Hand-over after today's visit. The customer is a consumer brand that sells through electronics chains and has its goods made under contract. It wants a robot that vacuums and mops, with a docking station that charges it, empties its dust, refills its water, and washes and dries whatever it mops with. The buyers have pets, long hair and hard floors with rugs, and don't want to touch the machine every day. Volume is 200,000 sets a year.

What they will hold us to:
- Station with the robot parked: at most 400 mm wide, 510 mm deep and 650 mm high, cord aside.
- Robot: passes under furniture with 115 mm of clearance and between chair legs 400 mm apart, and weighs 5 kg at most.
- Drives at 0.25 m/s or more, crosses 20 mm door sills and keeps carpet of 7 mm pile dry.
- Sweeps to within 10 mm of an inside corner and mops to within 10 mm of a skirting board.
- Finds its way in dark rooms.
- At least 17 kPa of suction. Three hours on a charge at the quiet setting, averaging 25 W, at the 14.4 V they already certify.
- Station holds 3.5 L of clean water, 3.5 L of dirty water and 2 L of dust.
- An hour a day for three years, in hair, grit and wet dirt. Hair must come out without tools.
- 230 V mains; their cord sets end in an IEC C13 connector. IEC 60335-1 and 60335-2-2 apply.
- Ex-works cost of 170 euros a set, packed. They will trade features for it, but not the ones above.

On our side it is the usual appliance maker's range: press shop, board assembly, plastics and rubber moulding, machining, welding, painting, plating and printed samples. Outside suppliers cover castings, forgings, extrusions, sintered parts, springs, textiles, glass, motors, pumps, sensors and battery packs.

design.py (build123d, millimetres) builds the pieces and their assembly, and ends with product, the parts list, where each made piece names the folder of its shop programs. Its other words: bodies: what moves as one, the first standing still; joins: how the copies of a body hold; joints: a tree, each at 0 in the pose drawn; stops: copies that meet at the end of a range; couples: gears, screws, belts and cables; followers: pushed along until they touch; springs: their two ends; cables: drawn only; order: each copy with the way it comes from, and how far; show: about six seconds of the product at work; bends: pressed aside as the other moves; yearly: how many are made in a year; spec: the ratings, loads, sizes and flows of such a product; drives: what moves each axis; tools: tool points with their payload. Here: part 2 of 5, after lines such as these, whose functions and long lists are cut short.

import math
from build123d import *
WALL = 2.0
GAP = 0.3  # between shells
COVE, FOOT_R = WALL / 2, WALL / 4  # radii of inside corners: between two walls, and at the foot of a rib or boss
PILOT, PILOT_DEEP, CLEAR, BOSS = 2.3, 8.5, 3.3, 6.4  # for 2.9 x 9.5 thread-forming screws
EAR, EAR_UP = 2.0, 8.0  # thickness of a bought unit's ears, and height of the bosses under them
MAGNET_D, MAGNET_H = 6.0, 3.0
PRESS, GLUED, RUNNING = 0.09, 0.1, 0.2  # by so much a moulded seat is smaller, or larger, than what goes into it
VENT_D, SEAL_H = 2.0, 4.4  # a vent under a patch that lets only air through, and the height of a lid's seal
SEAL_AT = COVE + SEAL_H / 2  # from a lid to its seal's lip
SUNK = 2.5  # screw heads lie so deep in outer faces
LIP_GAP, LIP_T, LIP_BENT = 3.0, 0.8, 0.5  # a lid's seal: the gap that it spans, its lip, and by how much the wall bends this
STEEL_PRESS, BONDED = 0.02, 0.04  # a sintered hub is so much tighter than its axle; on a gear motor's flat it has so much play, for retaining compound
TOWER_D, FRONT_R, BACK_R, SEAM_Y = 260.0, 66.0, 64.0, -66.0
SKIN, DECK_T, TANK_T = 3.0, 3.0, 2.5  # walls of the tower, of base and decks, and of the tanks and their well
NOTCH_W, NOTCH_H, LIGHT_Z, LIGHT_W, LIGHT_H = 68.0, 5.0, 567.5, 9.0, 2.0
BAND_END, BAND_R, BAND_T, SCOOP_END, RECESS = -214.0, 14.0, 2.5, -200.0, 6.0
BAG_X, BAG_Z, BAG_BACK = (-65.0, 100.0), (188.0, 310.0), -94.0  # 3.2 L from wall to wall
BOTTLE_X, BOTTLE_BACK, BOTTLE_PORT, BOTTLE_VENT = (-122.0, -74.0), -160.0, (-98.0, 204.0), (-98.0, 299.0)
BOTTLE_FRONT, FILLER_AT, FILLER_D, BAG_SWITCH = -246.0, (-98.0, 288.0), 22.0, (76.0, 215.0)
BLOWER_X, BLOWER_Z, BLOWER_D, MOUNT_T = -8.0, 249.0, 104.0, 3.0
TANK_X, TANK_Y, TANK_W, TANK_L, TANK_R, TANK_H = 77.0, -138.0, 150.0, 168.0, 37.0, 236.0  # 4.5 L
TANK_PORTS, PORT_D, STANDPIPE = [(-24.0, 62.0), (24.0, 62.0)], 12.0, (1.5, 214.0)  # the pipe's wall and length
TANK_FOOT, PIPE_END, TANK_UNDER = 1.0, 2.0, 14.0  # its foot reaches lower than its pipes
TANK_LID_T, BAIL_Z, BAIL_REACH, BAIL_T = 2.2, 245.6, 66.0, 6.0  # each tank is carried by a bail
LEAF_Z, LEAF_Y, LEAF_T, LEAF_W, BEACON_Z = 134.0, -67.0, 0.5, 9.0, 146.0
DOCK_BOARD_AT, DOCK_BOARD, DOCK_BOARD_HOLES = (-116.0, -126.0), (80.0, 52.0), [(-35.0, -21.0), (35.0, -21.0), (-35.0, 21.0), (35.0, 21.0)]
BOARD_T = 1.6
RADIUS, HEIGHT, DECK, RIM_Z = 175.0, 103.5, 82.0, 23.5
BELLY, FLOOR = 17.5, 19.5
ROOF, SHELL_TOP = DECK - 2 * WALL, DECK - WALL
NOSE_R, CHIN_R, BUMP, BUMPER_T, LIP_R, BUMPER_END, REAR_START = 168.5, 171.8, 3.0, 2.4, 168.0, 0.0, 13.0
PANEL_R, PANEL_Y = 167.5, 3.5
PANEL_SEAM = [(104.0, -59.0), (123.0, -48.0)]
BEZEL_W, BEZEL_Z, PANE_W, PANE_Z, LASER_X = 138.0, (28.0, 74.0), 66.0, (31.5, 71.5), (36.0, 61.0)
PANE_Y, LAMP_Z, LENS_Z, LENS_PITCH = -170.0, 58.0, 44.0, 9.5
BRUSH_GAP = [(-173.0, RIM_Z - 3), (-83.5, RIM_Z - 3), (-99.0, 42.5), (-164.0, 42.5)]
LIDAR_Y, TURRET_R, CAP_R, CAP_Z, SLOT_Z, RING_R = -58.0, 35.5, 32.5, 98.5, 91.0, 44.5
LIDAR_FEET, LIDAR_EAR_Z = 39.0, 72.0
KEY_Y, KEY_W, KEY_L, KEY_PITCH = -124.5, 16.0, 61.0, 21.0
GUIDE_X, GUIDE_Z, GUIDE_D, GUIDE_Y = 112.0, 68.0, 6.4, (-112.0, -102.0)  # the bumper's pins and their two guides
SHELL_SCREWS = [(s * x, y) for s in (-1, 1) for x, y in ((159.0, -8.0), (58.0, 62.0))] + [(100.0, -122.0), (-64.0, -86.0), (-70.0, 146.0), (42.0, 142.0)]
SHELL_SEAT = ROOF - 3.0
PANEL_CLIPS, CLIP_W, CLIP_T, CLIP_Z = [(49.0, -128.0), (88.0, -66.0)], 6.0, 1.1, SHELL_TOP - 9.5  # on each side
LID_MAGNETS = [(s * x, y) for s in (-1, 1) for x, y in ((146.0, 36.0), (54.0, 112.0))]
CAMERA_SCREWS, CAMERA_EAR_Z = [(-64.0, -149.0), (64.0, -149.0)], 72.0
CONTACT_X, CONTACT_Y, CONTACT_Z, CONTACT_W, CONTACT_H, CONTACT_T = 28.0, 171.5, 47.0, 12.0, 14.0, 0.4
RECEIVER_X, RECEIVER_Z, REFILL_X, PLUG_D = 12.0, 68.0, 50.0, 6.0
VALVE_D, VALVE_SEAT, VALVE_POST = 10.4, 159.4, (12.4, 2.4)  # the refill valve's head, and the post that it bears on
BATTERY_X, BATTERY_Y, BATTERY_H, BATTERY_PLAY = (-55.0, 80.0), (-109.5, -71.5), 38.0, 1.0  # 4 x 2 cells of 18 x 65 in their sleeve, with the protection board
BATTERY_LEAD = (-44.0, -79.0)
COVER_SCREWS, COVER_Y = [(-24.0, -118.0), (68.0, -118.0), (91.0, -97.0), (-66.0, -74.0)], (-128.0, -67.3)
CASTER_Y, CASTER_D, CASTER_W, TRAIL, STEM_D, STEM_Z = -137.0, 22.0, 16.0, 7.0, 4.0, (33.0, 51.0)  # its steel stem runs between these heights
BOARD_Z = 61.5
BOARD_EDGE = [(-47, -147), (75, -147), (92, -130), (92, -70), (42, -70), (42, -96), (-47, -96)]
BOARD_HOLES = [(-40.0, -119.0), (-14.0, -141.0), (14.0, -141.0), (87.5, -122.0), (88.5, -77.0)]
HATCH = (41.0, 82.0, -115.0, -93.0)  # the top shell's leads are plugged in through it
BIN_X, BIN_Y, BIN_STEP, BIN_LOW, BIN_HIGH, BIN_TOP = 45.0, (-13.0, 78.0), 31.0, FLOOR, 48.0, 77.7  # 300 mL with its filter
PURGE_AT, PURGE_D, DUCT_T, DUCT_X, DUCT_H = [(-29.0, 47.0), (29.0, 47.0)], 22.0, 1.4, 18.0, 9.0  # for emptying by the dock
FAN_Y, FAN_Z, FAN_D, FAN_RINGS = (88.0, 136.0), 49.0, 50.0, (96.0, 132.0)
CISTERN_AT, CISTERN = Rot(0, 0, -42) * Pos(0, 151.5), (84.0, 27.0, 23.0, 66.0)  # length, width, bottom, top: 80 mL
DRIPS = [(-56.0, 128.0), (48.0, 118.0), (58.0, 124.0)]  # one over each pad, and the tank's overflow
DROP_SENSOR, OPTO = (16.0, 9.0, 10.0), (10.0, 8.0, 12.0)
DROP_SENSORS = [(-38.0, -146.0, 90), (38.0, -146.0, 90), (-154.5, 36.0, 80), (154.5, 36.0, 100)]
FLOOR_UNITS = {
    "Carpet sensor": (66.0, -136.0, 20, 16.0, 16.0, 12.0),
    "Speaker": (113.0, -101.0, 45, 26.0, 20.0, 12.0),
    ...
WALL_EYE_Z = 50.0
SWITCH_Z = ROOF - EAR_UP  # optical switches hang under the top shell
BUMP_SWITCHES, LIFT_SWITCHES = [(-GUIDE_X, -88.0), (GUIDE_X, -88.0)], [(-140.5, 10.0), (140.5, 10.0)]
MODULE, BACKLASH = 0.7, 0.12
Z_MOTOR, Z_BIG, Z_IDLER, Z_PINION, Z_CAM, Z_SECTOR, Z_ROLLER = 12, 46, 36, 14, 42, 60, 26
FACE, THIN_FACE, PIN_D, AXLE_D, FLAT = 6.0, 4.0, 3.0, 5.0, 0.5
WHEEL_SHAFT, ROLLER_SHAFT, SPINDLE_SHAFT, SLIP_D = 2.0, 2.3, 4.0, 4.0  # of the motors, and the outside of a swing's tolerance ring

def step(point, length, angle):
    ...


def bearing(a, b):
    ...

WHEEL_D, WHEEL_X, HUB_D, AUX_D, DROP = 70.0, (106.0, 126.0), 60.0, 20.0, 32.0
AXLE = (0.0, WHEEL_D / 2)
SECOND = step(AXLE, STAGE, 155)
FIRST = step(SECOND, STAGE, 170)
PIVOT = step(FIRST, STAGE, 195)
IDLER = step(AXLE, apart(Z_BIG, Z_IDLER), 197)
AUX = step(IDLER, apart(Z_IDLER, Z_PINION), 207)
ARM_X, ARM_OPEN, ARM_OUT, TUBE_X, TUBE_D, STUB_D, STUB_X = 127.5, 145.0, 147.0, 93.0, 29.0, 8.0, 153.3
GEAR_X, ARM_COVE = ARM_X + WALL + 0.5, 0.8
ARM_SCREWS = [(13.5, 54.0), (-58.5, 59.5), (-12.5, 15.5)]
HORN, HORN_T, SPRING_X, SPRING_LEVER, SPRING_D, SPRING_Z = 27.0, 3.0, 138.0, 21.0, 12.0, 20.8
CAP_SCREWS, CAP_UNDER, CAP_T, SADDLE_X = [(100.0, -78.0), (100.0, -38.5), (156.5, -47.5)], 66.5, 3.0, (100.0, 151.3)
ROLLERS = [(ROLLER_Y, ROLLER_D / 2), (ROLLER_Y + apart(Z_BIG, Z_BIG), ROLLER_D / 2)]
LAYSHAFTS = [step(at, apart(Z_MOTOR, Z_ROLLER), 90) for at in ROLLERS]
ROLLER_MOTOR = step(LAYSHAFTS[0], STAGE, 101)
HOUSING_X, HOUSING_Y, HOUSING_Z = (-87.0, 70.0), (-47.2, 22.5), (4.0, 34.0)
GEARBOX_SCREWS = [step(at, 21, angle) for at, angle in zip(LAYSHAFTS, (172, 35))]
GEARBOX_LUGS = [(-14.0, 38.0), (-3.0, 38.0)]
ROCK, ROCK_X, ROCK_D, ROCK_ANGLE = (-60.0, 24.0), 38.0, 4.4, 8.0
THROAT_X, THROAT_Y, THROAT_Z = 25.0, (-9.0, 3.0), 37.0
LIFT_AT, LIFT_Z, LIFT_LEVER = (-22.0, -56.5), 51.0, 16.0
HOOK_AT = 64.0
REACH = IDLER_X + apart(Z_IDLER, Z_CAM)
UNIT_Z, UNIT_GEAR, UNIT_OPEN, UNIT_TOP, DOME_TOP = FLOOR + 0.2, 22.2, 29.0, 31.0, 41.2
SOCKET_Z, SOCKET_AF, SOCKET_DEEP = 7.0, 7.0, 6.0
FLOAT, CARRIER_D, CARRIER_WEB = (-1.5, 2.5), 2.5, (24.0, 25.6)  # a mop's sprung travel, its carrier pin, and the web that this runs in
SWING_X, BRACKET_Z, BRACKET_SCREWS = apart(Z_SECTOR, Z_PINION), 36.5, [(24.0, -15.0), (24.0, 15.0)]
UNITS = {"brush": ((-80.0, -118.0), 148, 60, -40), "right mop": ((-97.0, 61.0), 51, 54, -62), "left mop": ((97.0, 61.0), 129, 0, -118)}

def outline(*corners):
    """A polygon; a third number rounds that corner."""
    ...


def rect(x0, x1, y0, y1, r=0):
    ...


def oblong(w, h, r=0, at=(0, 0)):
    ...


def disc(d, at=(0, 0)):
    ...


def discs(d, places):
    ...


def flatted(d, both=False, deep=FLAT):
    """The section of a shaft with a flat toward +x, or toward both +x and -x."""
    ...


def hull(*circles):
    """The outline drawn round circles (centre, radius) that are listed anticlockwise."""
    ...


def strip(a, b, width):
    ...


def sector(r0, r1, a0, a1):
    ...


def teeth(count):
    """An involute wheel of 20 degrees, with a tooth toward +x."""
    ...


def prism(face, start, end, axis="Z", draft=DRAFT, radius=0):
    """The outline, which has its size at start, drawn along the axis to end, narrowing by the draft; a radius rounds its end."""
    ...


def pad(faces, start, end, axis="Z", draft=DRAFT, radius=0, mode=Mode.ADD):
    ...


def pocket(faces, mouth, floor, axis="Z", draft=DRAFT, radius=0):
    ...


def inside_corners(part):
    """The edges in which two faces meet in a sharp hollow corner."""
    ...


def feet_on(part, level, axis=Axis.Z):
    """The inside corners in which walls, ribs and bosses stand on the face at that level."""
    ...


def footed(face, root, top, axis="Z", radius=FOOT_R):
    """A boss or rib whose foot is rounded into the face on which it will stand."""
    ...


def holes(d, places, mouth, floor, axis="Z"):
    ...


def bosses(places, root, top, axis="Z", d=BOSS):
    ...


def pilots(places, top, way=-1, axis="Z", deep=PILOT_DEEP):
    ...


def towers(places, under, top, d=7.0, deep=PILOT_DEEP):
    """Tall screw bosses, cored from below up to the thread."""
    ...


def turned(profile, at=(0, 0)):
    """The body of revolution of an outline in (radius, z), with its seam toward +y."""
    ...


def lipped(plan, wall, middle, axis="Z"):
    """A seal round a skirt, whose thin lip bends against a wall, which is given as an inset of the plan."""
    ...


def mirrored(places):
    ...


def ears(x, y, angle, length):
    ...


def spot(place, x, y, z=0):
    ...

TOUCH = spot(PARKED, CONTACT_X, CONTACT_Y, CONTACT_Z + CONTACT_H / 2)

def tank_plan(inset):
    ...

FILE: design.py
def make_water_tank():
    with BuildPart() as p:
        pad(tank_plan(0), TANK_H, TANK_UNDER)
        pocket(tank_plan(TANK_T), TANK_H, TANK_UNDER + TANK_T)
        pad(oblong(100, 92, 20), TANK_UNDER, TANK_FOOT)
        pocket(oblong(96.4, 88.4, 18.2), TANK_FOOT, TANK_UNDER)
        pad(disc(4.5), TANK_UNDER, TANK_FOOT)
        pad(discs(PORT_D + 4, TANK_PORTS), TANK_UNDER + 2, TANK_UNDER + 10)
        holes(PORT_D + GLUED, TANK_PORTS, TANK_UNDER + 10, TANK_UNDER)
        pad([oblong(16, TANK_T, 0, (0, s * (TANK_L - TANK_T) / 2)) for s in (-1, 1)], TANK_H, BAIL_Z + 5.4)
        holes(PIN_D + RUNNING, [(0, BAIL_Z)], -TANK_L, TANK_L, "Y")
    return p.part


BAIL_Y = TANK_L / 2 + 0.4


def bail_plan(inset, start):
    out, inner = BAIL_Y + BAIL_T - inset, BAIL_Y + inset
    return outline((start, -out), (BAIL_REACH - inset, -out, 20 - inset), (BAIL_REACH - inset, out, 20 - inset), (start, out), (start, inner), (BAIL_REACH - 12 + inset, inner, 12 + inset), (BAIL_REACH - 12 + inset, -inner, 12 + inset), (start, -inner))


def make_tank_bail():
    half = BAIL_T / 2
    with BuildPart() as p:  # its origin lies between its pins
        for way in (-1, 1):
            pad(bail_plan(0, 0), 0, way * half)
            pocket(bail_plan(1.8, 6), way * half, way * 0.9)
            pad(disc(BAIL_T), way * (BAIL_Y + 0.05), way * (BAIL_Y + BAIL_T - 0.05), "Y", 0)
        pad(oblong(1.6, 20, 0, (BAIL_REACH - 0.9, 0)), -half, TANK_H + TANK_LID_T - BAIL_Z)  # lies on the lid
        holes(PIN_D - PRESS, [(0, 0)], -TANK_L, TANK_L, "Y")
    return p.part


def make_tank_lid():
    with BuildPart() as p:
        pad(tank_plan(0), 0, TANK_LID_T)
        pocket([oblong(17, 2 * (TANK_T + GAP), 0, (0, s * TANK_L / 2)) for s in (-1, 1)], TANK_LID_T, 0)
        pad(tank_plan(TANK_T + LIP_GAP), 0, -8)
        pocket(tank_plan(TANK_T + LIP_GAP + WALL), -8, 0)
        grips = [oblong(84, 24, 8, (0, s * 19)) for s in (-1, 1)]
        pad([oblong(88, 28, 10, (0, s * 19)) for s in (-1, 1)], 0, -20, draft=3, radius=COVE + WALL)
        fillet(feet_on(p.part, 0), COVE)
        pocket(grips, TANK_LID_T, -18, draft=3, radius=COVE)
    return p.part


def make_tank_seal():
    with BuildPart() as p:
        lipped(tank_plan, TANK_T, -SEAL_AT)
    return p.part


def make_standpipe():
    with BuildPart() as p:
        Cylinder(PORT_D / 2, STANDPIPE[1], align=(Align.CENTER, Align.CENTER, Align.MIN))
        holes(PORT_D - 2 * STANDPIPE[0], [(0, 0)], STANDPIPE[1], 0)
    return p.part


def door_plan(inset):
    return rect(BAG_X[0] + inset, BAG_X[1] - inset, BAG_Z[0] + inset, BAG_Z[1] - inset, 8 - inset)


def make_bag_door():
    face, middle = -TOWER_D + RECESS, (sum(BAG_X) / 2, BLOWER_Z)
    with BuildPart() as p:
        pad(door_plan(-2.5), face, face - WALL, "Y")
        pad(door_plan(0.1 + LIP_GAP), face, face + 10, "Y")
        pocket(door_plan(0.1 + LIP_GAP + WALL), face + 10, face, "Y")
        pad([oblong(1.6, BAG_Z[1] - BAG_Z[0] - 8.6, 0, (middle[0] + x, middle[1])) for x in (-52, -22, 22, 52)], face, face + 9.5, "Y")  # against the suction
        pad([oblong(64, 22, 8, (middle[0], middle[1] + s * 15)) for s in (-1, 1)], face, face + 14, "Y", 3, COVE + WALL)
        fillet(feet_on(p.part, face, Axis.Y), COVE)
        pocket([oblong(60, 18, 6, (middle[0], middle[1] + s * 15)) for s in (-1, 1)], face - WALL, face + 12, "Y", 3, COVE)
    return p.part


def make_door_seal():
    with BuildPart() as p:
        lipped(door_plan, 0.1, -TOWER_D + RECESS + SEAL_AT, "Y")
    return p.part


def bottle_plan(inset):
    return rect(BOTTLE_X[0] + inset, BOTTLE_X[1] - inset, BAG_Z[0] + inset, BAG_Z[1] - inset, 8 - inset)


def make_detergent_box():
    with BuildPart() as p:
        pad(bottle_plan(1.2), BOTTLE_BACK - 4, BOTTLE_FRONT, "Y")
        pocket(bottle_plan(3), BOTTLE_BACK - 4, BOTTLE_FRONT + 1.8, "Y")
        pad(oblong(2, 30, 0, (BOTTLE_X[1] - 16, BLOWER_Z)), BOTTLE_FRONT, BOTTLE_FRONT - 8, "Y")  # finger tab
        pad(disc(FILLER_D + 3.2, FILLER_AT), BOTTLE_FRONT + 1, BOTTLE_FRONT + 6, "Y")  # filler neck
        pocket(disc(FILLER_D, FILLER_AT), BOTTLE_FRONT, BOTTLE_FRONT + 6, "Y")
    return p.part


def make_detergent_lid():
    with BuildPart() as p:
        pad(bottle_plan(1.2), BOTTLE_BACK - 4, BOTTLE_BACK - 2, "Y", 0)
        pad(bottle_plan(3.05) - bottle_plan(4.4), BOTTLE_BACK - 4, BOTTLE_BACK - 6, "Y", 0)
        holes(PLUG_D + GLUED, [BOTTLE_PORT], BOTTLE_BACK, BOTTLE_BACK - 5, "Y")
        holes(VENT_D, [BOTTLE_VENT], BOTTLE_BACK, BOTTLE_BACK - 5, "Y")
    return p.part


def make_motor_mount():
    r = BLOWER_D / 2
    with BuildPart() as p:
        add(turned([(r - 9, 0), (r + MOUNT_T, 0), (r + MOUNT_T + 0.12, 12), (r - 1.1, 12), (r - 1.1, MOUNT_T), (r - 9, MOUNT_T)]))
    return p.part


SHROUD_L, SHROUD_D, SHROUD_SLOT = -SKIN - BAG_BACK - SKIN - 0.4, BLOWER_D + 19, 40.0


def shroud_slot():
    """The way out for the motor's lead; its sides lean, for the mould shuts off beside them."""
    return prism(outline((-7.5, SHROUD_L + 1), (-4, SHROUD_L - SHROUD_SLOT, 3), (4, SHROUD_L - SHROUD_SLOT, 3), (7.5, SHROUD_L + 1)), -SHROUD_D, -SHROUD_D / 4, "X", 0)


def make_motor_shroud():
    with BuildPart() as p:  # keeps the exhaust, and its noise, away from the electrics
        pad(disc(SHROUD_D), SHROUD_L, 0)
        pocket(disc(SHROUD_D - 2 * SKIN), SHROUD_L, 0)
        add(shroud_slot(), mode=Mode.SUBTRACT)
    return p.part


def make_light_guide():
    with BuildPart() as p:
        pad(oblong(LIGHT_W - GLUED, LIGHT_H - GLUED, 0.85), 0, SKIN, draft=0)
        pad(oblong(LIGHT_W + 4, 6, 1), 0, -WALL)
    return p.part


LEAF_DROP, LEAF_NOSE, LEAF_TIP = LEAF_Z - TOUCH[2] - 4, LEAF_Y - TOUCH[1] + 0.3, 8.0
LEAF_LEAN, LEAF_FREE = 5.0, 6.0  # degrees at its root as it sits, and how much further it stands when the robot is away
BEND = 3  # inner radius of a bend, in thicknesses


def folded(points, thickness, width):
    """A strip of that width along x, bent through points (y, z) of its middle line."""
    with BuildLine() as line:
        FilletPolyline(*points, radius=(BEND + 0.5) * thickness)
    edge = Wire(line.edges()).offset_2d(thickness / 2, Kind.INTERSECTION)
    ends = [prism(Pos(*a) * Rot(0, 0, bearing(b, a)) * rect(0, 1, -thickness, thickness), -width, width, "X", 0) for a, b in (points[:2], points[:-3:-1])]
    return prism(Face(edge), -width / 2, width / 2, "X", 0).cut(*ends)


DOCK_LEAF = [(LEAF_T / 2, 6), (LEAF_T / 2, -6), (LEAF_T / 2 - (LEAF_DROP - 6) * math.tan(math.radians(LEAF_LEAN)), -LEAF_DROP), (LEAF_T / 2 - LEAF_NOSE, -LEAF_DROP), (LEAF_T / 2 - LEAF_NOSE, -LEAF_DROP - LEAF_TIP)]


def make_dock_contact():
    with BuildPart() as p:  # a leaf that presses on the robot's contact; its origin is the screw
        add(folded(DOCK_LEAF, LEAF_T, LEAF_W))
        holes(CLEAR, [(0, 0)], -1, 1, "Y")
    return p.part


def make_dock_board():
    with BuildPart() as p:
        pad(oblong(*DOCK_BOARD), 0, BOARD_T, draft=0)
        holes(3.2, DOCK_BOARD_HOLES, BOARD_T, 0)
    return p.part


# ================================================================ robot: shells
def dish():
    return turned([(0, BELLY), (163, BELLY), (RADIUS - 0.6, RIM_Z), (RADIUS, DECK), (0, DECK)])


def unit_place(name):
    at, angle, *_ = UNITS[name]
    return Pos(*at) * Rot(0, 0, angle)


def bracket_place(name):
    at, *_, angle = UNITS[name]
    return Pos(*at) * Rot(0, 0, angle)


def battery_plan(grow):
    return rect(BATTERY_X[0] - grow, BATTERY_X[1] + grow, BATTERY_Y[0] - grow, BATTERY_Y[1] + grow, 0.3 + grow)


def saddle(x, half, thick, root, top, bore, at=PIVOT):
    """A rib across x with a half bore for a journal."""
    return prism(oblong(thick, 2 * half, 0, (x, at[0])), root, top) - prism(disc(bore, at), x - thick, x + thick, "X", 0)


def fan_saddle(y, root, top):
    return prism(oblong(62, 2.4, 0, (0, y)), root, top) - prism(disc(FAN_D + 5, (0, FAN_Z)), y - 3, y + 3, "Y", 0)


def wall_plan(corners, thick):
    """A wall through these corners, whose bends are round."""
    if len(corners) == 2:
        return strip(*corners, thick)
    with BuildLine() as line:
        FilletPolyline(*corners, radius=COVE + thick / 2)
    return Face(Wire(line.edges()).offset_2d(thick / 2))


WELL_WALL = 58.0
WALLS = [(WELL_WALL, [(102.6, -29), (102.6, 26)]), (WELL_WALL, [(109, 38.4), (129.4, 38.4), (129.4, 22.4), (151, 22.4), (151, -12)]), (46, [(90.4, -42), (90.4, 26)]), (WELL_WALL, [(76, 29.4), (BIN_X + 1.3, 29.4), (BIN_X + 1.3, 72)]), (WELL_WALL, [(34.5, 90), (34.5, 134)])]
BRACKET_FEET = [spot(bracket_place(name), *at)[:2] for name in UNITS for at in BRACKET_SCREWS]
CISTERN_EARS = [(s * (CISTERN[0] / 2 + 5.5), 0) for s in (-1, 1)]
CISTERN_FEET = [spot(CISTERN_AT, *at)[:2] for at in CISTERN_EARS]
FLOOR_EARS = [at for x, y, angle, length, *_ in [*FLOOR_UNITS.values(), *[(*d, DROP_SENSOR[0]) for d in DROP_SENSORS]] for at in ears(x, y, angle, length)]
SWITCH_EARS = [at for x, y in BUMP_SWITCHES + LIFT_SWITCHES for at in ears(x, y, 0, OPTO[0])]
SPRING_AT = (SPRING_X, PIVOT[0] - SPRING_LEVER)
ROCK_KEEPERS = mirrored([(ROCK_X + 15, ROCK[0])])
CONTACT_FEET = mirrored([(CONTACT_X, CONTACT_Y - 9)])
LIDAR_SCREWS = [step((0, LIDAR_Y), LIDAR_FEET, 45 + 90 * k) for k in range(4)]
LIFT_SCREWS = [(LIFT_AT[0] + s * 4.5, LIFT_AT[1]) for s in (-1, 1)]


def make_chassis():
    top = BELLY + BATTERY_H + BATTERY_PLAY
    with BuildPart() as p:
        # dish with the rear wall; in front it ends inside the bumper, and its bevel rides up a step of 22
        add(dish() - turned([(0, FLOOR), (162.5, FLOOR), (RADIUS - 2.6, RIM_Z + 1.3, WALL), (RADIUS - WALL, DECK), (0, DECK)]))
        for radius, low in ((CHIN_R, 10), (NOSE_R, RIM_Z - GAP)):
            pocket(rect(-200, 200, -200, REAR_START) - disc(2 * radius), low, 90, draft=0)
        pocket(sector(162, 180, 205, 243), 10, 90, draft=0)
        pad([sector(NOSE_R - 2.5, NOSE_R - 0.1, a, b) for a, b in ((-62, -34), (-19, -4))], 21, WELL_WALL)
        pad([sector(NOSE_R - 2.2, NOSE_R - 0.2, a, b) for a, b in ((-35, -26), (184, 204))], 21, 30)
        pad([sector(NOSE_R - 2.8, NOSE_R - 0.1, a - 4, a + 4) for a in (3, 177)], 21, ROOF - GAP)
        # wells of the underside
        pad(battery_plan(BATTERY_PLAY + 2.2), BELLY, top + WALL)
        pad(disc(46.4, (0, CASTER_Y)), BELLY, 28)
        pad(disc(14.6, (0, CASTER_Y)), 28, STEM_Z[0] + WALL)
        pad(disc(STEM_D + 4.6, (0, CASTER_Y)), STEM_Z[0] + WALL, STEM_Z[1])
        pad(oblong(23, 15.6, 2, (LIFT_AT[0] + 2.6, LIFT_AT[1])), BELLY, LIFT_Z)
        ties = [(sorted((x, edge + math.copysign(BATTERY_PLAY + 1.2, edge))), y) for (x, y), edge in ((SHELL_SCREWS[5], BATTERY_X[0]), (BOARD_HOLES[4], BATTERY_X[1]))]
        pad([rect(*xs, y - 3.6, y + 3.6) for xs, y in ties], BELLY, top + 1)  # two towers lean on the battery's well
        towers([at for at in BOARD_HOLES if at[1] > -130], BELLY, BOARD_Z)
        towers([at for at in BOARD_HOLES if at[1] < -130], 26, BOARD_Z)
        pocket(battery_plan(BATTERY_PLAY + 0.2), BELLY, top, radius=COVE)
        holes(10 + GLUED, [BATTERY_LEAD], top + WALL, top)
        pocket(disc(42.4, (0, CASTER_Y)), BELLY, 26, radius=COVE)
        pocket(disc(10.6, (0, CASTER_Y)), 26, STEM_Z[0])
        holes(STEM_D + RUNNING, [(0, CASTER_Y)], *STEM_Z)
        pocket(oblong(19, 11.6, 0.5, (LIFT_AT[0] + 2.6, LIFT_AT[1])), BELLY, LIFT_Z - WALL)
        holes(4.1, [LIFT_AT, (LIFT_AT[0] + 9.4, LIFT_AT[1])], LIFT_Z, LIFT_Z - WALL)
        holes(1.8, LIFT_SCREWS, LIFT_Z, LIFT_Z - WALL)
        pad(rect(LIFT_AT[0] - 8.4, LIFT_AT[0] - 6.4, LIFT_AT[1] + 1.5, LIFT_AT[1] + 6.5), LIFT_Z, LIFT_Z + 5)  # the lift lever finds its zero on this stop
        pad(discs(4.2, DRIPS), FLOOR, FLOOR + 6)
        holes(2, DRIPS, BELLY, FLOOR + 6)
        # bearings of the wheel arms and of the roller housing
        for s in (-1, 1):
            add([saddle(s * SADDLE_X[0], 17, 3, FLOOR, PIVOT[1], TUBE_D - 0.3), saddle(s * (TUBE_X - 1.3), 13, 2.2, FLOOR, PIVOT[1] - 6, TUBE_D - 3.4)])
            add([saddle(s * SADDLE_X[1], 7, 3, FLOOR, PIVOT[1], STUB_D + 0.3), saddle(s * (ROCK_X + 5.3), 4.6, 4, FLOOR, ROCK[1], ROCK_D + 0.3, ROCK)])
        pad(discs(SPRING_D + 0.6, mirrored([SPRING_AT])), FLOOR, SPRING_Z, draft=0)
        pad(discs(SPRING_D - 3, mirrored([SPRING_AT])), FLOOR, PIVOT[1] - HORN_T / 2)
        pocket(discs(SPRING_D - 6.6, mirrored([SPRING_AT])), BELLY, PIVOT[1] - HORN_T / 2 - WALL)
        # walls round the wheels, the rollers and the fan, seats of bin and fan, and floor ribs
        for top, corners in WALLS:
            pad([wall_plan([(s * x, y) for x, y in corners], 2.3) for s in (-1, 1)], FLOOR, top)
        pad([oblong(5, 2, 0, (s * 42.5, BIN_Y[1] + 1.1)) for s in (-1, 1)], FLOOR, 40)
        pad(oblong(80, 1.8, 0, (0, BIN_STEP - 1.1)), FLOOR, 26)
        add([fan_saddle(y, FLOOR, FAN_Z - 4) for y in FAN_RINGS])
        pad([strip((x, 97), (x, 160), 1.5) for x in (-16, 16)] + [strip((-36, 152), (36, 152), 1.5)], FLOOR, FLOOR + 1.8)
        # screw bosses
        towers(SHELL_SCREWS, BELLY, SHELL_SEAT - WALL)
        pocket([rect(a + (a > 0), b - (a < 0), y - 2.1, y + 2.1) for (a, b), y in ties], BELLY, BOARD_Z - PILOT_DEEP - 1.5)
        towers(mirrored(CAP_SCREWS), BELLY, CAP_UNDER)
        towers(BRACKET_FEET, BELLY, BRACKET_Z)
        towers(CISTERN_FEET, BELLY, CISTERN[3])
        towers(CONTACT_FEET, BELLY, CONTACT_Z, deep=10)
        bosses(FLOOR_EARS, FLOOR - 1, FLOOR + EAR_UP)
        pilots(FLOOR_EARS, FLOOR + EAR_UP)
        pad(discs(12.8, COVER_SCREWS), FLOOR - 1, FLOOR + SUNK)
        bosses(COVER_SCREWS, FLOOR, FLOOR + SUNK + EAR_UP)
        pocket(discs(9.8, COVER_SCREWS), BELLY, BELLY + SUNK)
        pilots(COVER_SCREWS, BELLY + SUNK, 1)
        pad([disc(4.4, spot(bracket_place(name), SWING_X, 0)[:2]) for name, (_, _, travel, _) in UNITS.items() if travel], FLOOR, UNIT_OPEN - 0.6)  # keep the swing pinions on
        bosses(ROCK_KEEPERS, FLOOR, ROCK[1] + ROCK_D / 2 + 0.2)
        pilots(ROCK_KEEPERS, ROCK[1] + ROCK_D / 2 + 0.2, deep=10)
        # round feet for all that stands clear of the bevel
        feet, floors = set(feet_on(p.part, FLOOR)), p.faces().filter_by(Axis.Z).filter_by_position(Axis.Z, FLOOR - 0.01, FLOOR + 0.01)
        fillet([edge for floor in floors for loop in floor.wires() if feet.issuperset(loop.edges()) for edge in loop.edges()], FOOT_R)
        # openings of the floor
        wheel = [(104, -48, 2), (111, -48), (111, -70, 2), (149.7, -70, 6), (149.7, 21, 3), (128, 21), (128, 37, 2), (104, 37, 2)]
        pocket([outline(*wheel), outline(*[(-c[0], *c[1:]) for c in reversed(wheel)]), rect(-89, 89, -48.4, 28, 3), *[oblong(10, 8, 2, (s * HOOK_AT, -48)) for s in (-1, 1)]], BELLY - 1, FLOOR + 1, draft=0)
        for name, (at, angle, travel, _) in UNITS.items():
            ends = [step(at, REACH, angle + a) for a in (0, travel)]
            holes(22.6, ends[: 1 + bool(travel)], BELLY - 1, FLOOR + 1)
            if travel:
                pocket(Pos(*at) * sector(REACH - 11.35, REACH + 11.35, angle, angle + travel), BELLY - 1, FLOOR + 1, draft=0)
            holes(8.3, [at], BELLY, FLOOR)
        at, angle, travel, _ = UNITS["right mop"]  # swung right out, its case reaches into the bevel
        pocket(strip(*[step(at, REACH, angle + travel - a) for a in (10, 0)], 37) - disc(2 * 157), BELLY - 1, RIM_Z + 1, draft=0)
        pocket([Pos(x, y) * Rot(0, 0, a) * oblong(12, 6, 2) for x, y, a in DROP_SENSORS], BELLY - 1, FLOOR + 1, draft=0)
        holes(12, [FLOOR_UNITS["Carpet sensor"][:2]], BELLY, FLOOR)
        holes(2.5, [step(FLOOR_UNITS["Speaker"][:2], 5.5, 60 * k) for k in range(6)], BELLY, FLOOR)
        holes(PURGE_D - 4, PURGE_AT, BELLY, FLOOR)
        # rear wall: exhaust, contacts, receivers and refill valve
        pocket([oblong(3.5, 13, 1.5, (x, 35)) for x in range(-56, 57, 8) if abs(abs(x) - CONTACT_X) > 4], 180, 163.2, "Y")
        pocket([rect(x - CONTACT_W / 2 - 0.3, x + CONTACT_W / 2 + 0.3, CONTACT_Z - 0.1, CONTACT_Z + CONTACT_H + 0.4) for x, _ in CONTACT_FEET], 180, 167.5, "Y")
        holes(PLUG_D + GLUED, [(x, RECEIVER_Z) for x in (-RECEIVER_X, 0, RECEIVER_X)], 180, 160, "Y")
        (wide, thick), post_top = VALVE_POST, RECEIVER_Z + 6.5
        pad(rect(REFILL_X - wide / 2, REFILL_X + wide / 2, VALVE_SEAT - thick - 0.5, VALVE_SEAT + 0.5), FLOOR, post_top)
        pad([oblong(2.2, 8, 0, (REFILL_X + s * (wide / 2 - 1.6), VALVE_SEAT - 6)) for s in (-1, 1)], FLOOR, RECEIVER_Z - 6)
        holes(VALVE_D + 0.6, [(REFILL_X, RECEIVER_Z)], 180, VALVE_SEAT - 0.2, "Y")
        holes(PLUG_D + GLUED, [(REFILL_X, RECEIVER_Z)], 180, VALVE_SEAT - thick - 1, "Y")
    return p.part


def make_bottom_plate():
    with BuildPart() as p:
        front, back = COVER_Y
        pad(outline((-60, front, 5), (104, front, 5), (104, back, 3), (-89, back, 2), (-89, -81, 3), (-60, -100, 5)) - disc(44, (0, CASTER_Y)) - disc(24, FLOOR_UNITS["Carpet sensor"][:2]), BELLY, BELLY - WALL, draft=0)
        pocket(outline((front - 1, BELLY - 0.4), (front - 1, BELLY - WALL - 1), (front + 4, BELLY - WALL - 1), (front + 4, BELLY - WALL)), -100, 110, "X", 0)  # a sill slides over this edge
        pad(discs(9.4, COVER_SCREWS), BELLY, BELLY + SUNK)
        pocket(discs(6.2, COVER_SCREWS), BELLY - WALL, BELLY - WALL + SUNK)
        holes(CLEAR, COVER_SCREWS, BELLY + SUNK, BELLY - WALL)
    return p.part


def cups(places, floor, d):
    """Recesses that hang under the top shell."""
    pad(discs(d + 3.6, places), ROOF, floor - WALL)
    pocket(discs(d, places), SHELL_TOP, floor)


def make_top_shell():
    with BuildPart() as p:  # under the two panels
        pad((disc(2 * (RADIUS - BUMPER_T - BUMP)) + (disc(2 * (RADIUS - WALL - GAP)) & rect(-200, 200, REAR_START, 200))).face(), SHELL_TOP, ROOF, draft=0)
        pad(rect(-BIN_X - 2, BIN_X + 2, BIN_Y[0] - 2, BIN_Y[1] - 8, 5), ROOF, ROOF - 4)
        pocket(rect(-BIN_X - 0.4, BIN_X + 0.4, BIN_Y[0] - 0.4, BIN_Y[1] + 0.4, 4), SHELL_TOP, ROOF - 4)
        holes(62, [(0, LIDAR_Y)], SHELL_TOP, ROOF)
        pocket(rect(*HATCH, 4), SHELL_TOP, ROOF)
        cups(SHELL_SCREWS, SHELL_SEAT, 7)
        cups(LIDAR_SCREWS, LIDAR_EAR_Z + WALL, BOSS + 0.5)
        holes(CLEAR, SHELL_SCREWS + LIDAR_SCREWS, SHELL_TOP, LIDAR_EAR_Z - 1)
        cups(LID_MAGNETS, SHELL_TOP - MAGNET_H, 9.7)
        pad(discs(9.4, LID_MAGNETS), SHELL_TOP - MAGNET_H - 1, SHELL_TOP - 2 * MAGNET_H - 1.5)
        holes(MAGNET_D + GLUED, LID_MAGNETS, SHELL_TOP - MAGNET_H, SHELL_TOP - 2 * MAGNET_H)
        for s in (-1, 1):  # sleeves, under which the front panel's clips catch
            pad([oblong(6.6, CLIP_W + 4, 1, (s * (x - 1.5), y)) for x, y in PANEL_CLIPS], ROOF, CLIP_Z)
            for more, floor in ((0, CLIP_Z), (0.9, SHELL_TOP - 1.1)):
                pocket([oblong(3.4 + more, CLIP_W + 0.8, 0, (s * (x - 1.5 + more / 2), y)) for x, y in PANEL_CLIPS], SHELL_TOP, floor)
        pocket(strip((-KEY_L / 2 + KEY_W / 2, KEY_Y), (KEY_L / 2 - KEY_W / 2, KEY_Y), KEY_W + 4.4), SHELL_TOP, SHELL_TOP - 0.8)
        holes(13, [(k * KEY_PITCH, KEY_Y) for k in (-1, 0, 1)], SHELL_TOP, ROOF)
        bosses(CAMERA_SCREWS, ROOF, CAMERA_EAR_Z - 2)
        pilots(CAMERA_SCREWS, CAMERA_EAR_Z - 2, 1)
        bosses(SWITCH_EARS, ROOF, SWITCH_Z)
        pilots(SWITCH_EARS, SWITCH_Z, 1)
        # guides of the bumper's pins, and the upper halves of the fan's seats
        for x in (-GUIDE_X, GUIDE_X):
            pad([oblong(13, 2.2, 0, (x, y)) for y in GUIDE_Y], ROOF, GUIDE_Z - 5)
            pocket(strip((x, GUIDE_Z), (x, GUIDE_Z - 10), GUIDE_D + 0.4), GUIDE_Y[0] - 2, GUIDE_Y[1] + 2, "Y", 0)
        add([fan_saddle(y, ROOF, FAN_Z + 8) for y in FAN_RINGS])
        pad([sector(150, 151.5, a, b) for a, b in ((-23, -4), (184, 203), (80, 108), (122, 160))], ROOF, ROOF - 4)
    return p.part

def panel_half(side):
    """The round top, in front of its seam (-1) or behind it (1)."""
    seam = [(x, y + side * GAP, 8) for x, y in PANEL_SEAM]
    right = [*seam, (200, seam[-1][1]), (200, side * 200)]
    corners = [*right, *[(-c[0], *c[1:]) for c in reversed(right)]]
    return ((disc(2 * PANEL_R, (0, PANEL_Y)) & outline(*corners[::side])) - disc(2 * RING_R + 0.6, (0, LIDAR_Y))).face()


def key_plan(grow):
    return strip((-KEY_L / 2 + KEY_W / 2, KEY_Y), (KEY_L / 2 - KEY_W / 2, KEY_Y), KEY_W + 2 * grow)


def make_front_panel():
    with BuildPart() as p:
        pad(panel_half(-1), SHELL_TOP, DECK, draft=0)
        pocket(key_plan(0.2), SHELL_TOP, DECK, draft=0)
        for x, y in PANEL_CLIPS:
            barb = [(x - 0.3, CLIP_Z - 2.7), (x + 0.6, CLIP_Z - 1), (x + 0.6, CLIP_Z - 0.55), (x, CLIP_Z + 0.05)]  # its back of 45 degrees lets go when the panel is prised up
            side = outline((x - CLIP_T - 0.15, SHELL_TOP), (x - CLIP_T, CLIP_Z - 2.7), *barb, (x, SHELL_TOP - 1), (x + 0.62, SHELL_TOP - 1), (x + 0.65, SHELL_TOP))
            clip = prism(side, y - CLIP_W, y + CLIP_W, "Y", 0) & prism(oblong(8, CLIP_W, 0, (x, y)), SHELL_TOP, CLIP_Z - 3)
            add([clip, clip.mirror(Plane.YZ)])
    return p.part


def make_rear_lid():
    with BuildPart() as p:
        pad(panel_half(1), SHELL_TOP, DECK, draft=0)
        pocket(oblong(44, 8, 3, (0, PANEL_R + PANEL_Y)), SHELL_TOP, DECK, draft=0)  # nail notch
        pad(discs(9.2, LID_MAGNETS), SHELL_TOP, SHELL_TOP - MAGNET_H)
        holes(MAGNET_D + GLUED, LID_MAGNETS, SHELL_TOP - MAGNET_H, SHELL_TOP)
    return p.part


KEY_FOOT = BOARD_Z + BOARD_T + 5.25  # 0.2 over the tact switches


def make_key_strip():
    keys = [(k * KEY_PITCH, KEY_Y) for k in (-1, 0, 1)]
    with BuildPart() as p:
        pad(key_plan(0), SHELL_TOP, DECK)
        pad(key_plan(2), SHELL_TOP, SHELL_TOP - 0.8, draft=0)
        pad(discs(5.4, keys), SHELL_TOP - 0.8, KEY_FOOT, draft=2)
        pocket(discs(9, keys), DECK, DECK - 0.3, draft=40)
    return p.part


def bezel_window(grow):
    return rect(-BEZEL_W / 2 - grow, BEZEL_W / 2 + grow, BEZEL_Z[0] - grow, BEZEL_Z[1] + grow, 7 + grow)


def make_bumper():
    inner, pins = RADIUS - BUMPER_T, mirrored([(GUIDE_X, GUIDE_Z)])
    wall_y = -math.sqrt(inner**2 - GUIDE_X**2)
    with BuildPart() as p:
        add(turned([(inner, RIM_Z), (RADIUS, RIM_Z + 0.8), (RADIUS, DECK - 0.6), (LIP_R, DECK + 0.1), (LIP_R, SHELL_TOP + 0.7), (inner, SHELL_TOP + 0.05)]))
        pocket(rect(-200, 200, BUMPER_END, 200), 10, 90, draft=0)
        pocket(bezel_window(0.1), -180, -150, "Y")
        pocket(outline(*[(x, z, 5 * (z > 40)) for x, z in BRUSH_GAP]), -160, -20, "Y")
        # guide pins with the seats of their springs, and the wall sensor's eye
        skin = turned([(0, RIM_Z), (RADIUS - 1, RIM_Z), (RADIUS - 1, DECK), (0, DECK)])
        add([prism(face, wall_y - 8, end, "Y") & skin for at in pins for face, end in ((disc(GUIDE_D + 0.4, at), GUIDE_Y[1] + 1.1), (oblong(1.6, 10, 0, at), GUIDE_Y[0] - 13), (oblong(10, 1.6, 0, at), GUIDE_Y[0] - 13))])
        pilots(pins, GUIDE_Y[1] + 1.1, -1, "Y", 24)
        pocket(oblong(10, 16, 4, (FLOOR_UNITS["Wall sensor"][1], WALL_EYE_Z)), -180, -165, "X")
    return p.part


def make_bezel():
    ring = lambda r0, r1: turned([(r0, RIM_Z), (r1, RIM_Z), (r1, DECK), (r0, DECK)])
    openings = [rect(-PANE_W / 2, PANE_W / 2, *PANE_Z, 6)] + [rect(*sorted((s * LASER_X[0], s * LASER_X[1])), *PANE_Z, 3) for s in (-1, 1)]
    with BuildPart() as p:
        add(ring(RADIUS - 4, RADIUS - 0.3) & prism(bezel_window(-0.2), -150, -180, "Y"))
        add(ring(RADIUS - 4, RADIUS - BUMPER_T - 0.02) & prism(bezel_window(2), -150, -180, "Y"))  # welding flange
        pocket(openings, -176, -150, "Y")
        pad([rect(*sorted((s * (LASER_X[1] + 0.3), s * (LASER_X[1] + 1.8))), PANE_Z[0] + 1, 64.5) for s in (-1, 1)], -162, -152.8, "Y", 1)  # sides of the lasers' recesses
    return p.part


def make_camera_pane():
    lenses = [(k * LENS_PITCH, LENS_Z) for k in (-1, 0, 1)]
    with BuildPart() as p:
        pad(rect(-PANE_W / 2 + 1.2, PANE_W / 2 - 1.2, PANE_Z[0] + 1.2, PANE_Z[1] - 1.2, 5), PANE_Y + WALL, PANE_Y, "Y")
        pocket(strip((-10.5, LENS_Z), (10.5, LENS_Z), 12), PANE_Y, PANE_Y + 0.6, "Y", 20)
        holes(7.2, lenses, PANE_Y, PANE_Y + WALL, "Y")
        pocket(oblong(9.2, 8.2, 1, (0, LAMP_Z)), PANE_Y, PANE_Y + WALL, "Y", 0)
    return p.part


def turret_r(z):
    return TURRET_R + (CAP_R - TURRET_R) * (z - SLOT_Z) / (HEIGHT - SLOT_Z)


def make_turret_cage():
    feet = [(x, y - LIDAR_Y) for x, y in LIDAR_SCREWS]
    wall = turned([(TURRET_R - 1.6, SHELL_TOP), (TURRET_R + 0.6, SHELL_TOP), (TURRET_R + 0.6, DECK - 0.8), (TURRET_R, SLOT_Z), (TURRET_R - WALL, SLOT_Z)])
    with BuildPart() as p:
        add(turned([(TURRET_R + 0.6, SHELL_TOP), (RING_R, SHELL_TOP), (RING_R, DECK), (RING_R - 2, DECK), (RING_R - 4, DECK - 0.8), (TURRET_R + 0.6, DECK - 0.8)]))
        add(turned([(TURRET_R - WALL, SLOT_Z), (TURRET_R, SLOT_Z), (turret_r(CAP_Z), CAP_Z), (turret_r(CAP_Z) - WALL, CAP_Z)]))
        add([wall & prism(Rot(0, 0, a) * rect(30, 40, -2.75, 2.75), SLOT_Z, SHELL_TOP, draft=1) for a in (-90, 15, 90, 165)])  # four posts
        bosses(feet, SHELL_TOP, LIDAR_EAR_Z + WALL)
        pilots(feet, LIDAR_EAR_Z + WALL, 1, deep=6.1)
    return p.part


def make_turret_cap():
    r = turret_r(CAP_Z)
    with BuildPart() as p:
        add(turned([(0, HEIGHT), (CAP_R, HEIGHT, 0.8), (r - 0.3, CAP_Z + 0.3), (r - 0.6, CAP_Z), (r - 2.1, CAP_Z), (r - 2.1, CAP_Z - 1.5), (r - 3.3, CAP_Z - 1.5), (r - 3.4, HEIGHT - WALL), (0, HEIGHT - WALL)]))
        holes(1.2, [step((0, 0), 28, a) for a in (90, 210, 330)], HEIGHT, HEIGHT - WALL)  # microphones
    return p.part


ROBOT_LEAF = [(-4, CONTACT_T / 2), (9 - CONTACT_T / 2, CONTACT_T / 2), (9 - CONTACT_T / 2, CONTACT_H)]


def make_robot_contact():
    with BuildPart() as p:  # its origin is the screw
        add(folded(ROBOT_LEAF, CONTACT_T, CONTACT_W))
        holes(CLEAR, [(0, 0)], -1, 1)
    return p.part


def make_main_board():
    with BuildPart() as p:
        pad(outline(*BOARD_EDGE), 0, BOARD_T, draft=0)
        holes(3.2, BOARD_HOLES, BOARD_T, 0)
    return p.part


# ================================================================ robot: gears and wheels
def wheel_blank(count, low, high, hub, web=WALL):
    """Teeth on a rim, with the upper face cored down to a web."""
    pad(teeth(count), low, high, draft=0)
    pocket(disc(MODULE * count - 5), high, low + web)
    if hub:
        pad(disc(hub), low + web, high)


def motor_pinion(shaft):
    with BuildPart() as p:
        pad(teeth(Z_MOTOR), 0, THIN_FACE + 0.6, draft=0)
        holes(shaft - 0.06, [(0, 0)], 0, FACE)  # pressed on the motor's knurl
    return p.part


def make_wheel_pinion():
    return motor_pinion(WHEEL_SHAFT)


def make_roller_pinion():
    return motor_pinion(ROLLER_SHAFT)


GATE_SUNK, PINION_GATE, CAM_GATE = 0.6, (2.9, 0), (7.3, 0)  # a gate on a running face lies in a recess, so that its vestige stays under the face


def make_compound_gear():
    with BuildPart() as p:
        pad(teeth(Z_MOTOR), 0, FACE + GAP, draft=0)
        wheel_blank(Z_BIG, FACE + GAP, FACE + GAP + THIN_FACE, 6.6)
        holes(PIN_D + RUNNING, [(0, 0)], 0, 2 * FACE)
        pocket(disc(2, PINION_GATE), 0, GATE_SUNK, draft=10)
    return p.part


GEAR_HUB, GEAR_RIM = AXLE_D + 3.6, MODULE * Z_BIG - 7


def make_wheel_gear():
    with BuildPart() as p:  # sintered; the press fit holds 3 N m
        pad(teeth(Z_BIG), 0, FACE, draft=0)
        pocket(disc(GEAR_RIM) - disc(GEAR_HUB), FACE, WALL, draft=0)
        holes(AXLE_D - STEEL_PRESS, [(0, 0)], 0, FACE)
    return p.part


def make_roller_gear():
    with BuildPart() as p:
        wheel_blank(Z_ROLLER, 0, FACE, GEAR_HUB)
        pocket(flatted(AXLE_D - PRESS, True), 0, FACE, draft=0)
    return p.part


def make_idler_gear():
    with BuildPart() as p:
        wheel_blank(Z_IDLER, 0, FACE, 6.6)
        holes(PIN_D + RUNNING, [(0, 0)], 0, FACE)
    return p.part


def keyed_pinion(bore):
    with BuildPart() as p:
        pad(teeth(Z_PINION), 0, FACE, draft=0)
        pocket(bore, 0, FACE, draft=0)
    return p.part


def make_spindle_pinion():
    return keyed_pinion(flatted(SPINDLE_SHAFT + BONDED))


def make_swing_pinion():
    return keyed_pinion(disc(SLIP_D))  # on a tolerance ring, which slips when the arm is pushed with 9 N


def make_aux_pinion():
    return keyed_pinion(flatted(PIN_D, True))  # moulded round its axle


def d_shaft(d, length, flats, sides, deep=FLAT):
    with BuildPart() as p:
        Cylinder(d / 2, length, align=(Align.CENTER, Align.CENTER, Align.MIN))
        chamfer(p.edges().filter_by(GeomType.CIRCLE), 0.3)
        for start, end in flats:
            pocket([rect(*sorted((s * (d / 2 - deep), s * d)), -d, d) for s in sides], start, end, draft=0)
    return p.part


AUX_X, SPINDLE_L, AXLE_END, AUX_SEAT, ROLLER_KEY = 113.0, 159.0, 1.4, 6.0, 35.0
AUX_GEAR = GEAR_X - AUX_X + AXLE_END
# diameter, length, the stretches that have flats, and their sides; what runs in a bearing stays round
HUB_KEY, HUB_FLAT = (2.0, 18.0), 0.4  # the axle's flats, within the hub, and their depth
WHEEL_AXLE = (AXLE_D, 40.9, [(AXLE_END + HUB_KEY[0], AXLE_END + HUB_KEY[1])], (1, -1), HUB_FLAT)
AUX_AXLE = (PIN_D, 34.4, [(0, AXLE_END + AUX_SEAT), (AUX_GEAR, AUX_GEAR + FACE)], (1, -1))
ROLLER_SPINDLE = (AXLE_D, SPINDLE_L, [(0, FACE), (ROLLER_KEY, SPINDLE_L)], (1, -1))


def make_wheel_axle():
    return d_shaft(*WHEEL_AXLE)


def make_aux_axle():
    return d_shaft(*AUX_AXLE)


def make_roller_spindle():
    return d_shaft(*ROLLER_SPINDLE)


def arm_plan(inset):
    return hull(*[(at, r - inset) for at, r in ((AXLE, 19.5), (SECOND, 19.5), (FIRST, 19.5), (PIVOT, 14), (AUX, 8), (IDLER, 16))])


ARM_PINS = [FIRST, SECOND, IDLER]
WHEEL_MOTOR_SCREWS = [(PIVOT[0], PIVOT[1] + s * 8.5) for s in (-1, 1)]


def make_left_arm():
    floor = ARM_X + WALL
    with BuildPart() as p:
        pad(arm_plan(0), ARM_OPEN, ARM_X, "X")
        pad(discs(BOSS + 0.3, ARM_SCREWS), ARM_OPEN, ARM_X, "X")
        pad(disc(TUBE_D + 0.4, PIVOT), ARM_OPEN, ARM_X, "X")  # so that the tube does not overhang the case
        pad([strip(at, step(at, 4, bearing(at, to)), 4) for at, to in zip(ARM_SCREWS, (AXLE, FIRST, SECOND))], ARM_OPEN, ARM_X, "X")
        # the horn that the spring pushes up
        y, z = PIVOT
        pad(outline((y - HORN, z + HORN_T / 2), (y - HORN, z - HORN_T / 2), (y - 13, z - HORN_T / 2), (y - 13, z + HORN_T / 2)), ARM_OPEN, ARM_X, "X")
        pocket(arm_plan(1.8), ARM_OPEN, floor, "X", radius=ARM_COVE)
        pad(disc(6, FIRST), floor, GEAR_X + THIN_FACE + GAP - 0.15, "X")
        fillet(feet_on(p.part, floor, Axis.X), FOOT_R)
        bosses(ARM_SCREWS[2:], floor, ARM_OPEN, "X")
        pilots(ARM_SCREWS, ARM_OPEN, -1, "X", 16)
        # the tube round the motor is the arm's journal
        pad(disc(TUBE_D, PIVOT), ARM_X + 1, TUBE_X, "X")
        add(footed(disc(TUBE_D - 0.1, PIVOT), ARM_X, TUBE_X, "X", ARM_COVE) & prism(arm_plan(0), ARM_OPEN, ARM_X - 1, "X"))
        pocket(disc(TUBE_D - 3.4, PIVOT), TUBE_X, ARM_X, "X", radius=ARM_COVE)
        holes(6.2, [PIVOT], ARM_X, floor, "X")
        holes(3.2, WHEEL_MOTOR_SCREWS, ARM_X, floor, "X")
        pad(discs(6, ARM_PINS + [AUX]) + [disc(11.4, AXLE)], ARM_X - 0.7, ARM_X, "X", 0)
        pad(discs(6, [SECOND, IDLER, AUX]) + [disc(11.4, AXLE)], floor, GEAR_X - 0.15, "X", 0)
        pad(disc(11.4, AXLE), ARM_X, ARM_X - 2, "X", 0)
        holes(PIN_D + 0.02, ARM_PINS, ARM_OPEN, ARM_X + 0.6, "X")
        holes(PIN_D + RUNNING, [AUX], GEAR_X, ARM_X - 1, "X")
        holes(8 - PRESS, [AXLE], GEAR_X, ARM_X - 2, "X")
    return p.part


def make_left_arm_cover():
    with BuildPart() as p:
        pad([arm_plan(0), *discs(BOSS + 0.3, ARM_SCREWS), *[strip(at, step(at, 4, bearing(at, to)), 4) for at, to in zip(ARM_SCREWS, (AXLE, FIRST, SECOND))]], ARM_OPEN, ARM_OUT, "X", 0)
        holes(CLEAR, ARM_SCREWS, ARM_OUT, ARM_OPEN, "X")
        pad(discs(6, ARM_PINS + [AUX]), ARM_OPEN - 0.25, ARM_OUT + 0.6, "X", 0)
        pad([disc(6, SECOND), disc(11.4, AXLE)], ARM_OPEN, GEAR_X + FACE + GAP + THIN_FACE + 0.15, "X")
        pad(disc(6.6, AUX), ARM_OPEN, GEAR_X + FACE + 0.15, "X")
        holes(PIN_D + 0.02, ARM_PINS, GEAR_X, ARM_OPEN + 1.3, "X")
        holes(PIN_D + RUNNING, [AUX], GEAR_X, ARM_OPEN + 1.3, "X")
        holes(8 - PRESS, [AXLE], GEAR_X, ARM_OPEN, "X")
        holes(6, [AXLE], ARM_OPEN, ARM_OPEN + 0.8, "X")
        pad(disc(12, PIVOT), ARM_OUT, ARM_OUT + 2.55, "X", 0)
        pad(disc(STUB_D, PIVOT), ARM_OUT, STUB_X, "X", 0)
        pocket(disc(4.4, PIVOT), STUB_X, ARM_OUT, "X")
    return p.part


def make_left_pivot_cap():
    stop = (PIVOT[0] - HORN * math.cos(math.radians(DROP)) + HORN_T / 2 * math.sin(math.radians(DROP)), PIVOT[1] + HORN * math.sin(math.radians(DROP)) + HORN_T / 2 * math.cos(math.radians(DROP)))
    with BuildPart() as p:
        pad(outline((95.5, -82.5, 3), (143, -82.5, 3), (154.5, -66), (161, -50, 2), (161, -43.5, 3), (150, -43.5), (147, -50), (105, -50), (105, -34, 3), (95.5, -34, 3)), CAP_UNDER, CAP_UNDER + CAP_T, draft=0)
        add([saddle(SADDLE_X[0], 15.2, 3.2, CAP_UNDER, PIVOT[1] + 5, TUBE_D - 0.3), saddle(SADDLE_X[1], 5.8, 3.2, CAP_UNDER, PIVOT[1] + 0.8, STUB_D + 0.3)])
        pad(oblong(10, 3, 0, (SPRING_X - 2, stop[0])), CAP_UNDER, stop[1])  # ends the wheel's drop
        pad([strip((106, y), (144, y), 1.8) for y in (-72, -54)], CAP_UNDER + CAP_T, CAP_UNDER + 7)
        holes(CLEAR, CAP_SCREWS, CAP_UNDER, CAP_UNDER + CAP_T)
    return p.part


def other_side(part, plane=Plane.YZ):
    with BuildPart() as p:
        add(part.mirror(plane))
    return p.part


def make_right_arm():
    return other_side(make_left_arm())


def make_right_arm_cover():
    return other_side(make_left_arm_cover())


def make_right_pivot_cap():
    return other_side(make_left_pivot_cap())


WHEEL_W, SPOKE_T = WHEEL_X[1] - WHEEL_X[0], 1.6


def make_wheel_hub():
    with BuildPart() as p:
        pad(disc(HUB_D), WHEEL_W, 0)
        pocket(disc(HUB_D - 4), WHEEL_W, WALL)
        pad([disc(9.4)] + [strip(step((0, 0), 4, a), step((0, 0), HUB_D / 2 - 2, a), SPOKE_T) for a in range(0, 360, 60)], WALL, WHEEL_W - 0.8)
        fillet(inside_corners(p.part), SPOKE_T / 2)
        pocket(flatted(AXLE_D, True, HUB_FLAT), *HUB_KEY, draft=0)  # it is moulded round the axle
        for end, key in zip((0, WHEEL_W), HUB_KEY):
            holes(AXLE_D, [(0, 0)], end, key)
    return p.part


def make_tyre():
    with BuildPart() as p:
        pad(disc(WHEEL_D - 5), 0, WHEEL_W, draft=0)
        for end, phase in ((0, 0), (WHEEL_W, 10)):
            pad([sector(WHEEL_D / 2 - 3, WHEEL_D / 2, a + phase - 6, a + phase + 6) for a in range(0, 360, 20)], WHEEL_W / 2, end, draft=0)
        pocket(disc(HUB_D), WHEEL_W, 0)
    return p.part


def make_aux_wheel():
    with BuildPart() as p:
        pad(disc(AUX_D - 3), 0, 12)
        pad([Rot(0, 0, 36 * k) * rect(7, AUX_D / 2 - 0.05, -1, 1) for k in range(10)], 0, 12)
        pocket(disc(AUX_D - 6.4), 12, WALL)
        pad(disc(6.6), WALL, 13.6)
        pocket(disc(PIN_D + 0.8), 13.6, AUX_SEAT)
        pocket(flatted(PIN_D - PRESS, True), 0, AUX_SEAT, draft=0)
    return p.part


def coil(d, wire, length):
    with BuildPart() as p:
        Cylinder(d / 2, length, align=(Align.CENTER, Align.CENTER, Align.MIN))
        holes(d - 2 * wire, [(0, 0)], 0, length)
    return p.part


WHEEL_SPRING = (SPRING_D, 1.0, PIVOT[1] - HORN_T / 2 - SPRING_Z)  # outer diameter, wire, fitted length
BUMPER_SPRING = (8.6, 0.55, 11.9)
MOP_SPRING = (6.0, 0.5, CARRIER_WEB[0] - SOCKET_Z - SOCKET_DEEP - 1)


def make_wheel_spring():
    return coil(*WHEEL_SPRING)


def make_bumper_spring():
    return coil(*BUMPER_SPRING)


def make_mop_spring():
    return coil(*MOP_SPRING)


STEM_WAIST = 28.2  # the stem's seat narrows from both ends to here


def make_caster_fork():
    cheek, sole, (y, z), r = CASTER_W / 2 + 0.25, 3.0, (TRAIL, CASTER_D / 2), PIN_D / 2
    runner = outline((-16.5, 23.4), (-16.5, BELLY + 0.5), (-0.5, sole, 4), (TRAIL + 4, sole, 4), (TRAIL + 6, 23.4))  # from inside the belly to the wheel's tangent: a sill lifts it onto the wheel
    with BuildPart() as p:
        pad(disc(39), 25.6, 23.4, draft=0)
        add([prism(rect(*sorted((s * cheek, s * (cheek + 2.7))), -20, 20), 23.4, 0) & prism(runner, -20, 20, "X", 0) for s in (-1, 1)])
        pad(disc(9), 25.6, STEM_Z[0] - 0.6)
        pad(disc(6.4), STEM_Z[0] - 0.6, STEM_Z[0], draft=0)  # thrust face
        for mouth in (23.4, STEM_Z[0]):
            pocket(disc(STEM_D - PRESS / 2), mouth, STEM_WAIST)
        # the wheel's pin snaps in from below, past a finger in each cheek; the solid side takes the push of a sill, and its lip keeps the pin from sliding out
        way_in = outline((y - r - 0.1, 0), (y + r + 0.1, 0), (y + r + 0.1, z - 2.2), (y + r - 0.15, z - 1.3), (y + r - 0.15, z), (y - r + 0.15, z), (y - r + 0.15, z - 1.3), (y - r - 0.1, z - 2.2))
        seat = [disc(PIN_D + 0.02, (y, z)), way_in]
        for s in (-1, 1):
            pocket(seat, 0, s * 10.1, "X", 0)
        pocket([(face & rect(-20, y, -1, 30)).face() for face in seat] + [strip((y - 1, z + 1), (y - 1, 19), 1), strip((y - 5, 0), (y - 5, 19), 1.2)], -15, 15, "X", 0)
    return p.part


def make_caster_wheel():
    r, w = CASTER_D / 2, CASTER_W / 2
    half = [((PIN_D + RUNNING) / 2, w), (3.4, w), (3.5, 1), (r - 2.8, 1), (r - 2.7, w - 0.5), (r - 1.4, w - 0.5), (r - 0.3, w / 2)]
    with BuildPart() as p:
        add(turned([*half, (r, 0), *[(x, -z) for x, z in reversed(half)]]))
    return p.part


# ================================================================ robot: rollers
def housing_body(inset):
    (x0, x1), (y0, y1), (low, high) = HOUSING_X, HOUSING_Y, HOUSING_Z
    plan = rect(x0 + inset, x1 + 5, y0 + inset, y1 - inset)
    solid = prism(plan, low - 1, high) if inset else prism(plan, ROCK[1], low) + prism(plan, ROCK[1], high)
    arch = prism(outline((y0 + inset - 0.05, -1), (y1 - inset + 0.05, -1), (y1 - inset + 0.05, high - inset, 9.5 - inset), (y0 + inset - 0.05, high - inset, 9.5 - inset)), x0 - 5, x1 + 3 * inset, "X", 0)
    return solid & arch


def throat_plan(grow):
    return rect(-THROAT_X - grow, THROAT_X + grow, THROAT_Y[0] - grow, THROAT_Y[1] + grow, 3 + grow)


CATCHES = [(s * HOOK_AT, y, way) for s in (-1, 1) for y, way in zip(HOUSING_Y, (-1, 1))]
CATCH_Z = ROCK[1] + 1.5


def make_roller_housing():
    roof = HOUSING_Z[1]
    with BuildPart() as p:
        add(housing_body(0))
        # arms with their trunnions; the post on one takes the lift lever
        for s in (-1, 1):
            arm = rect(s * ROCK_X - 3, s * ROCK_X + 3, ROCK[0] - 2.2, HOUSING_Y[0] + 1)
            pad(arm, ROCK[1] - 1.5, CATCH_Z, draft=0)
            pad(oblong(1.8, 16, 0, (s * ROCK_X, ROCK[0] + 9)), CATCH_Z, CATCH_Z + 4)
            pad(disc(ROCK_D, ROCK), s * (ROCK_X - 3), s * (ROCK_X + 11.5), "X", 0)
        pad(rect(-ROCK_X - 3, -ROCK_X + 3, ROCK[0] - 2.2, ROCK[0] + 1.3), CATCH_Z, LIFT_Z + 6)
        gusset = outline((ROCK[0], CATCH_Z), (HOUSING_Y[0] + 1, CATCH_Z), (HOUSING_Y[0] + 1, CATCH_Z + 3), (ROCK[0], LIFT_Z - 1))
        add(prism(gusset, -ROCK_X - 2, -ROCK_X + 2, "X", 0) & prism(oblong(2.2, 40, 0, (-ROCK_X, ROCK[0])), CATCH_Z, LIFT_Z))
        pad([oblong(9, 2.4, 0, (x, y)) for x, y, _ in CATCHES], ROCK[1] - 1.5, CATCH_Z, draft=0)
        pad(throat_plan(WALL), roof, THROAT_Z, draft=0)
        pad([oblong(8.6, 6.8, 0, (HOUSING_X[1] - 4.3, y)) for y, _ in GEARBOX_LUGS], roof, GEARBOX_LUGS[0][1] + 3.4)
        pilots(GEARBOX_LUGS, HOUSING_X[1] + 1, -1, "X", 10)
        add(housing_body(1.8), mode=Mode.SUBTRACT)
        pocket(throat_plan(0), roof - 2.5, THROAT_Z)
    return p.part


def gearbox_plan(inset):
    return hull(*[(at, r - inset) for at, r in ((ROLLERS[0], 12.5), (ROLLERS[1], 12.5), (LAYSHAFTS[1], 19.5), (ROLLER_MOTOR, 15), (LAYSHAFTS[0], 19.5))])


ROLLER_MOTOR_SCREWS = [(ROLLER_MOTOR[0] + s * 8, ROLLER_MOTOR[1]) for s in (-1, 1)]
BEARING_X = (HOUSING_X[1] - 25, HOUSING_X[1] - 3)
LAY_X = HOUSING_X[1] + WALL + 0.5


def gearbox_ears():
    return [*discs(BOSS + 0.3, GEARBOX_SCREWS), *[strip(at, step(at, 1.2, bearing(at, to)), 4) for at, to in zip(GEARBOX_SCREWS, LAYSHAFTS)]]
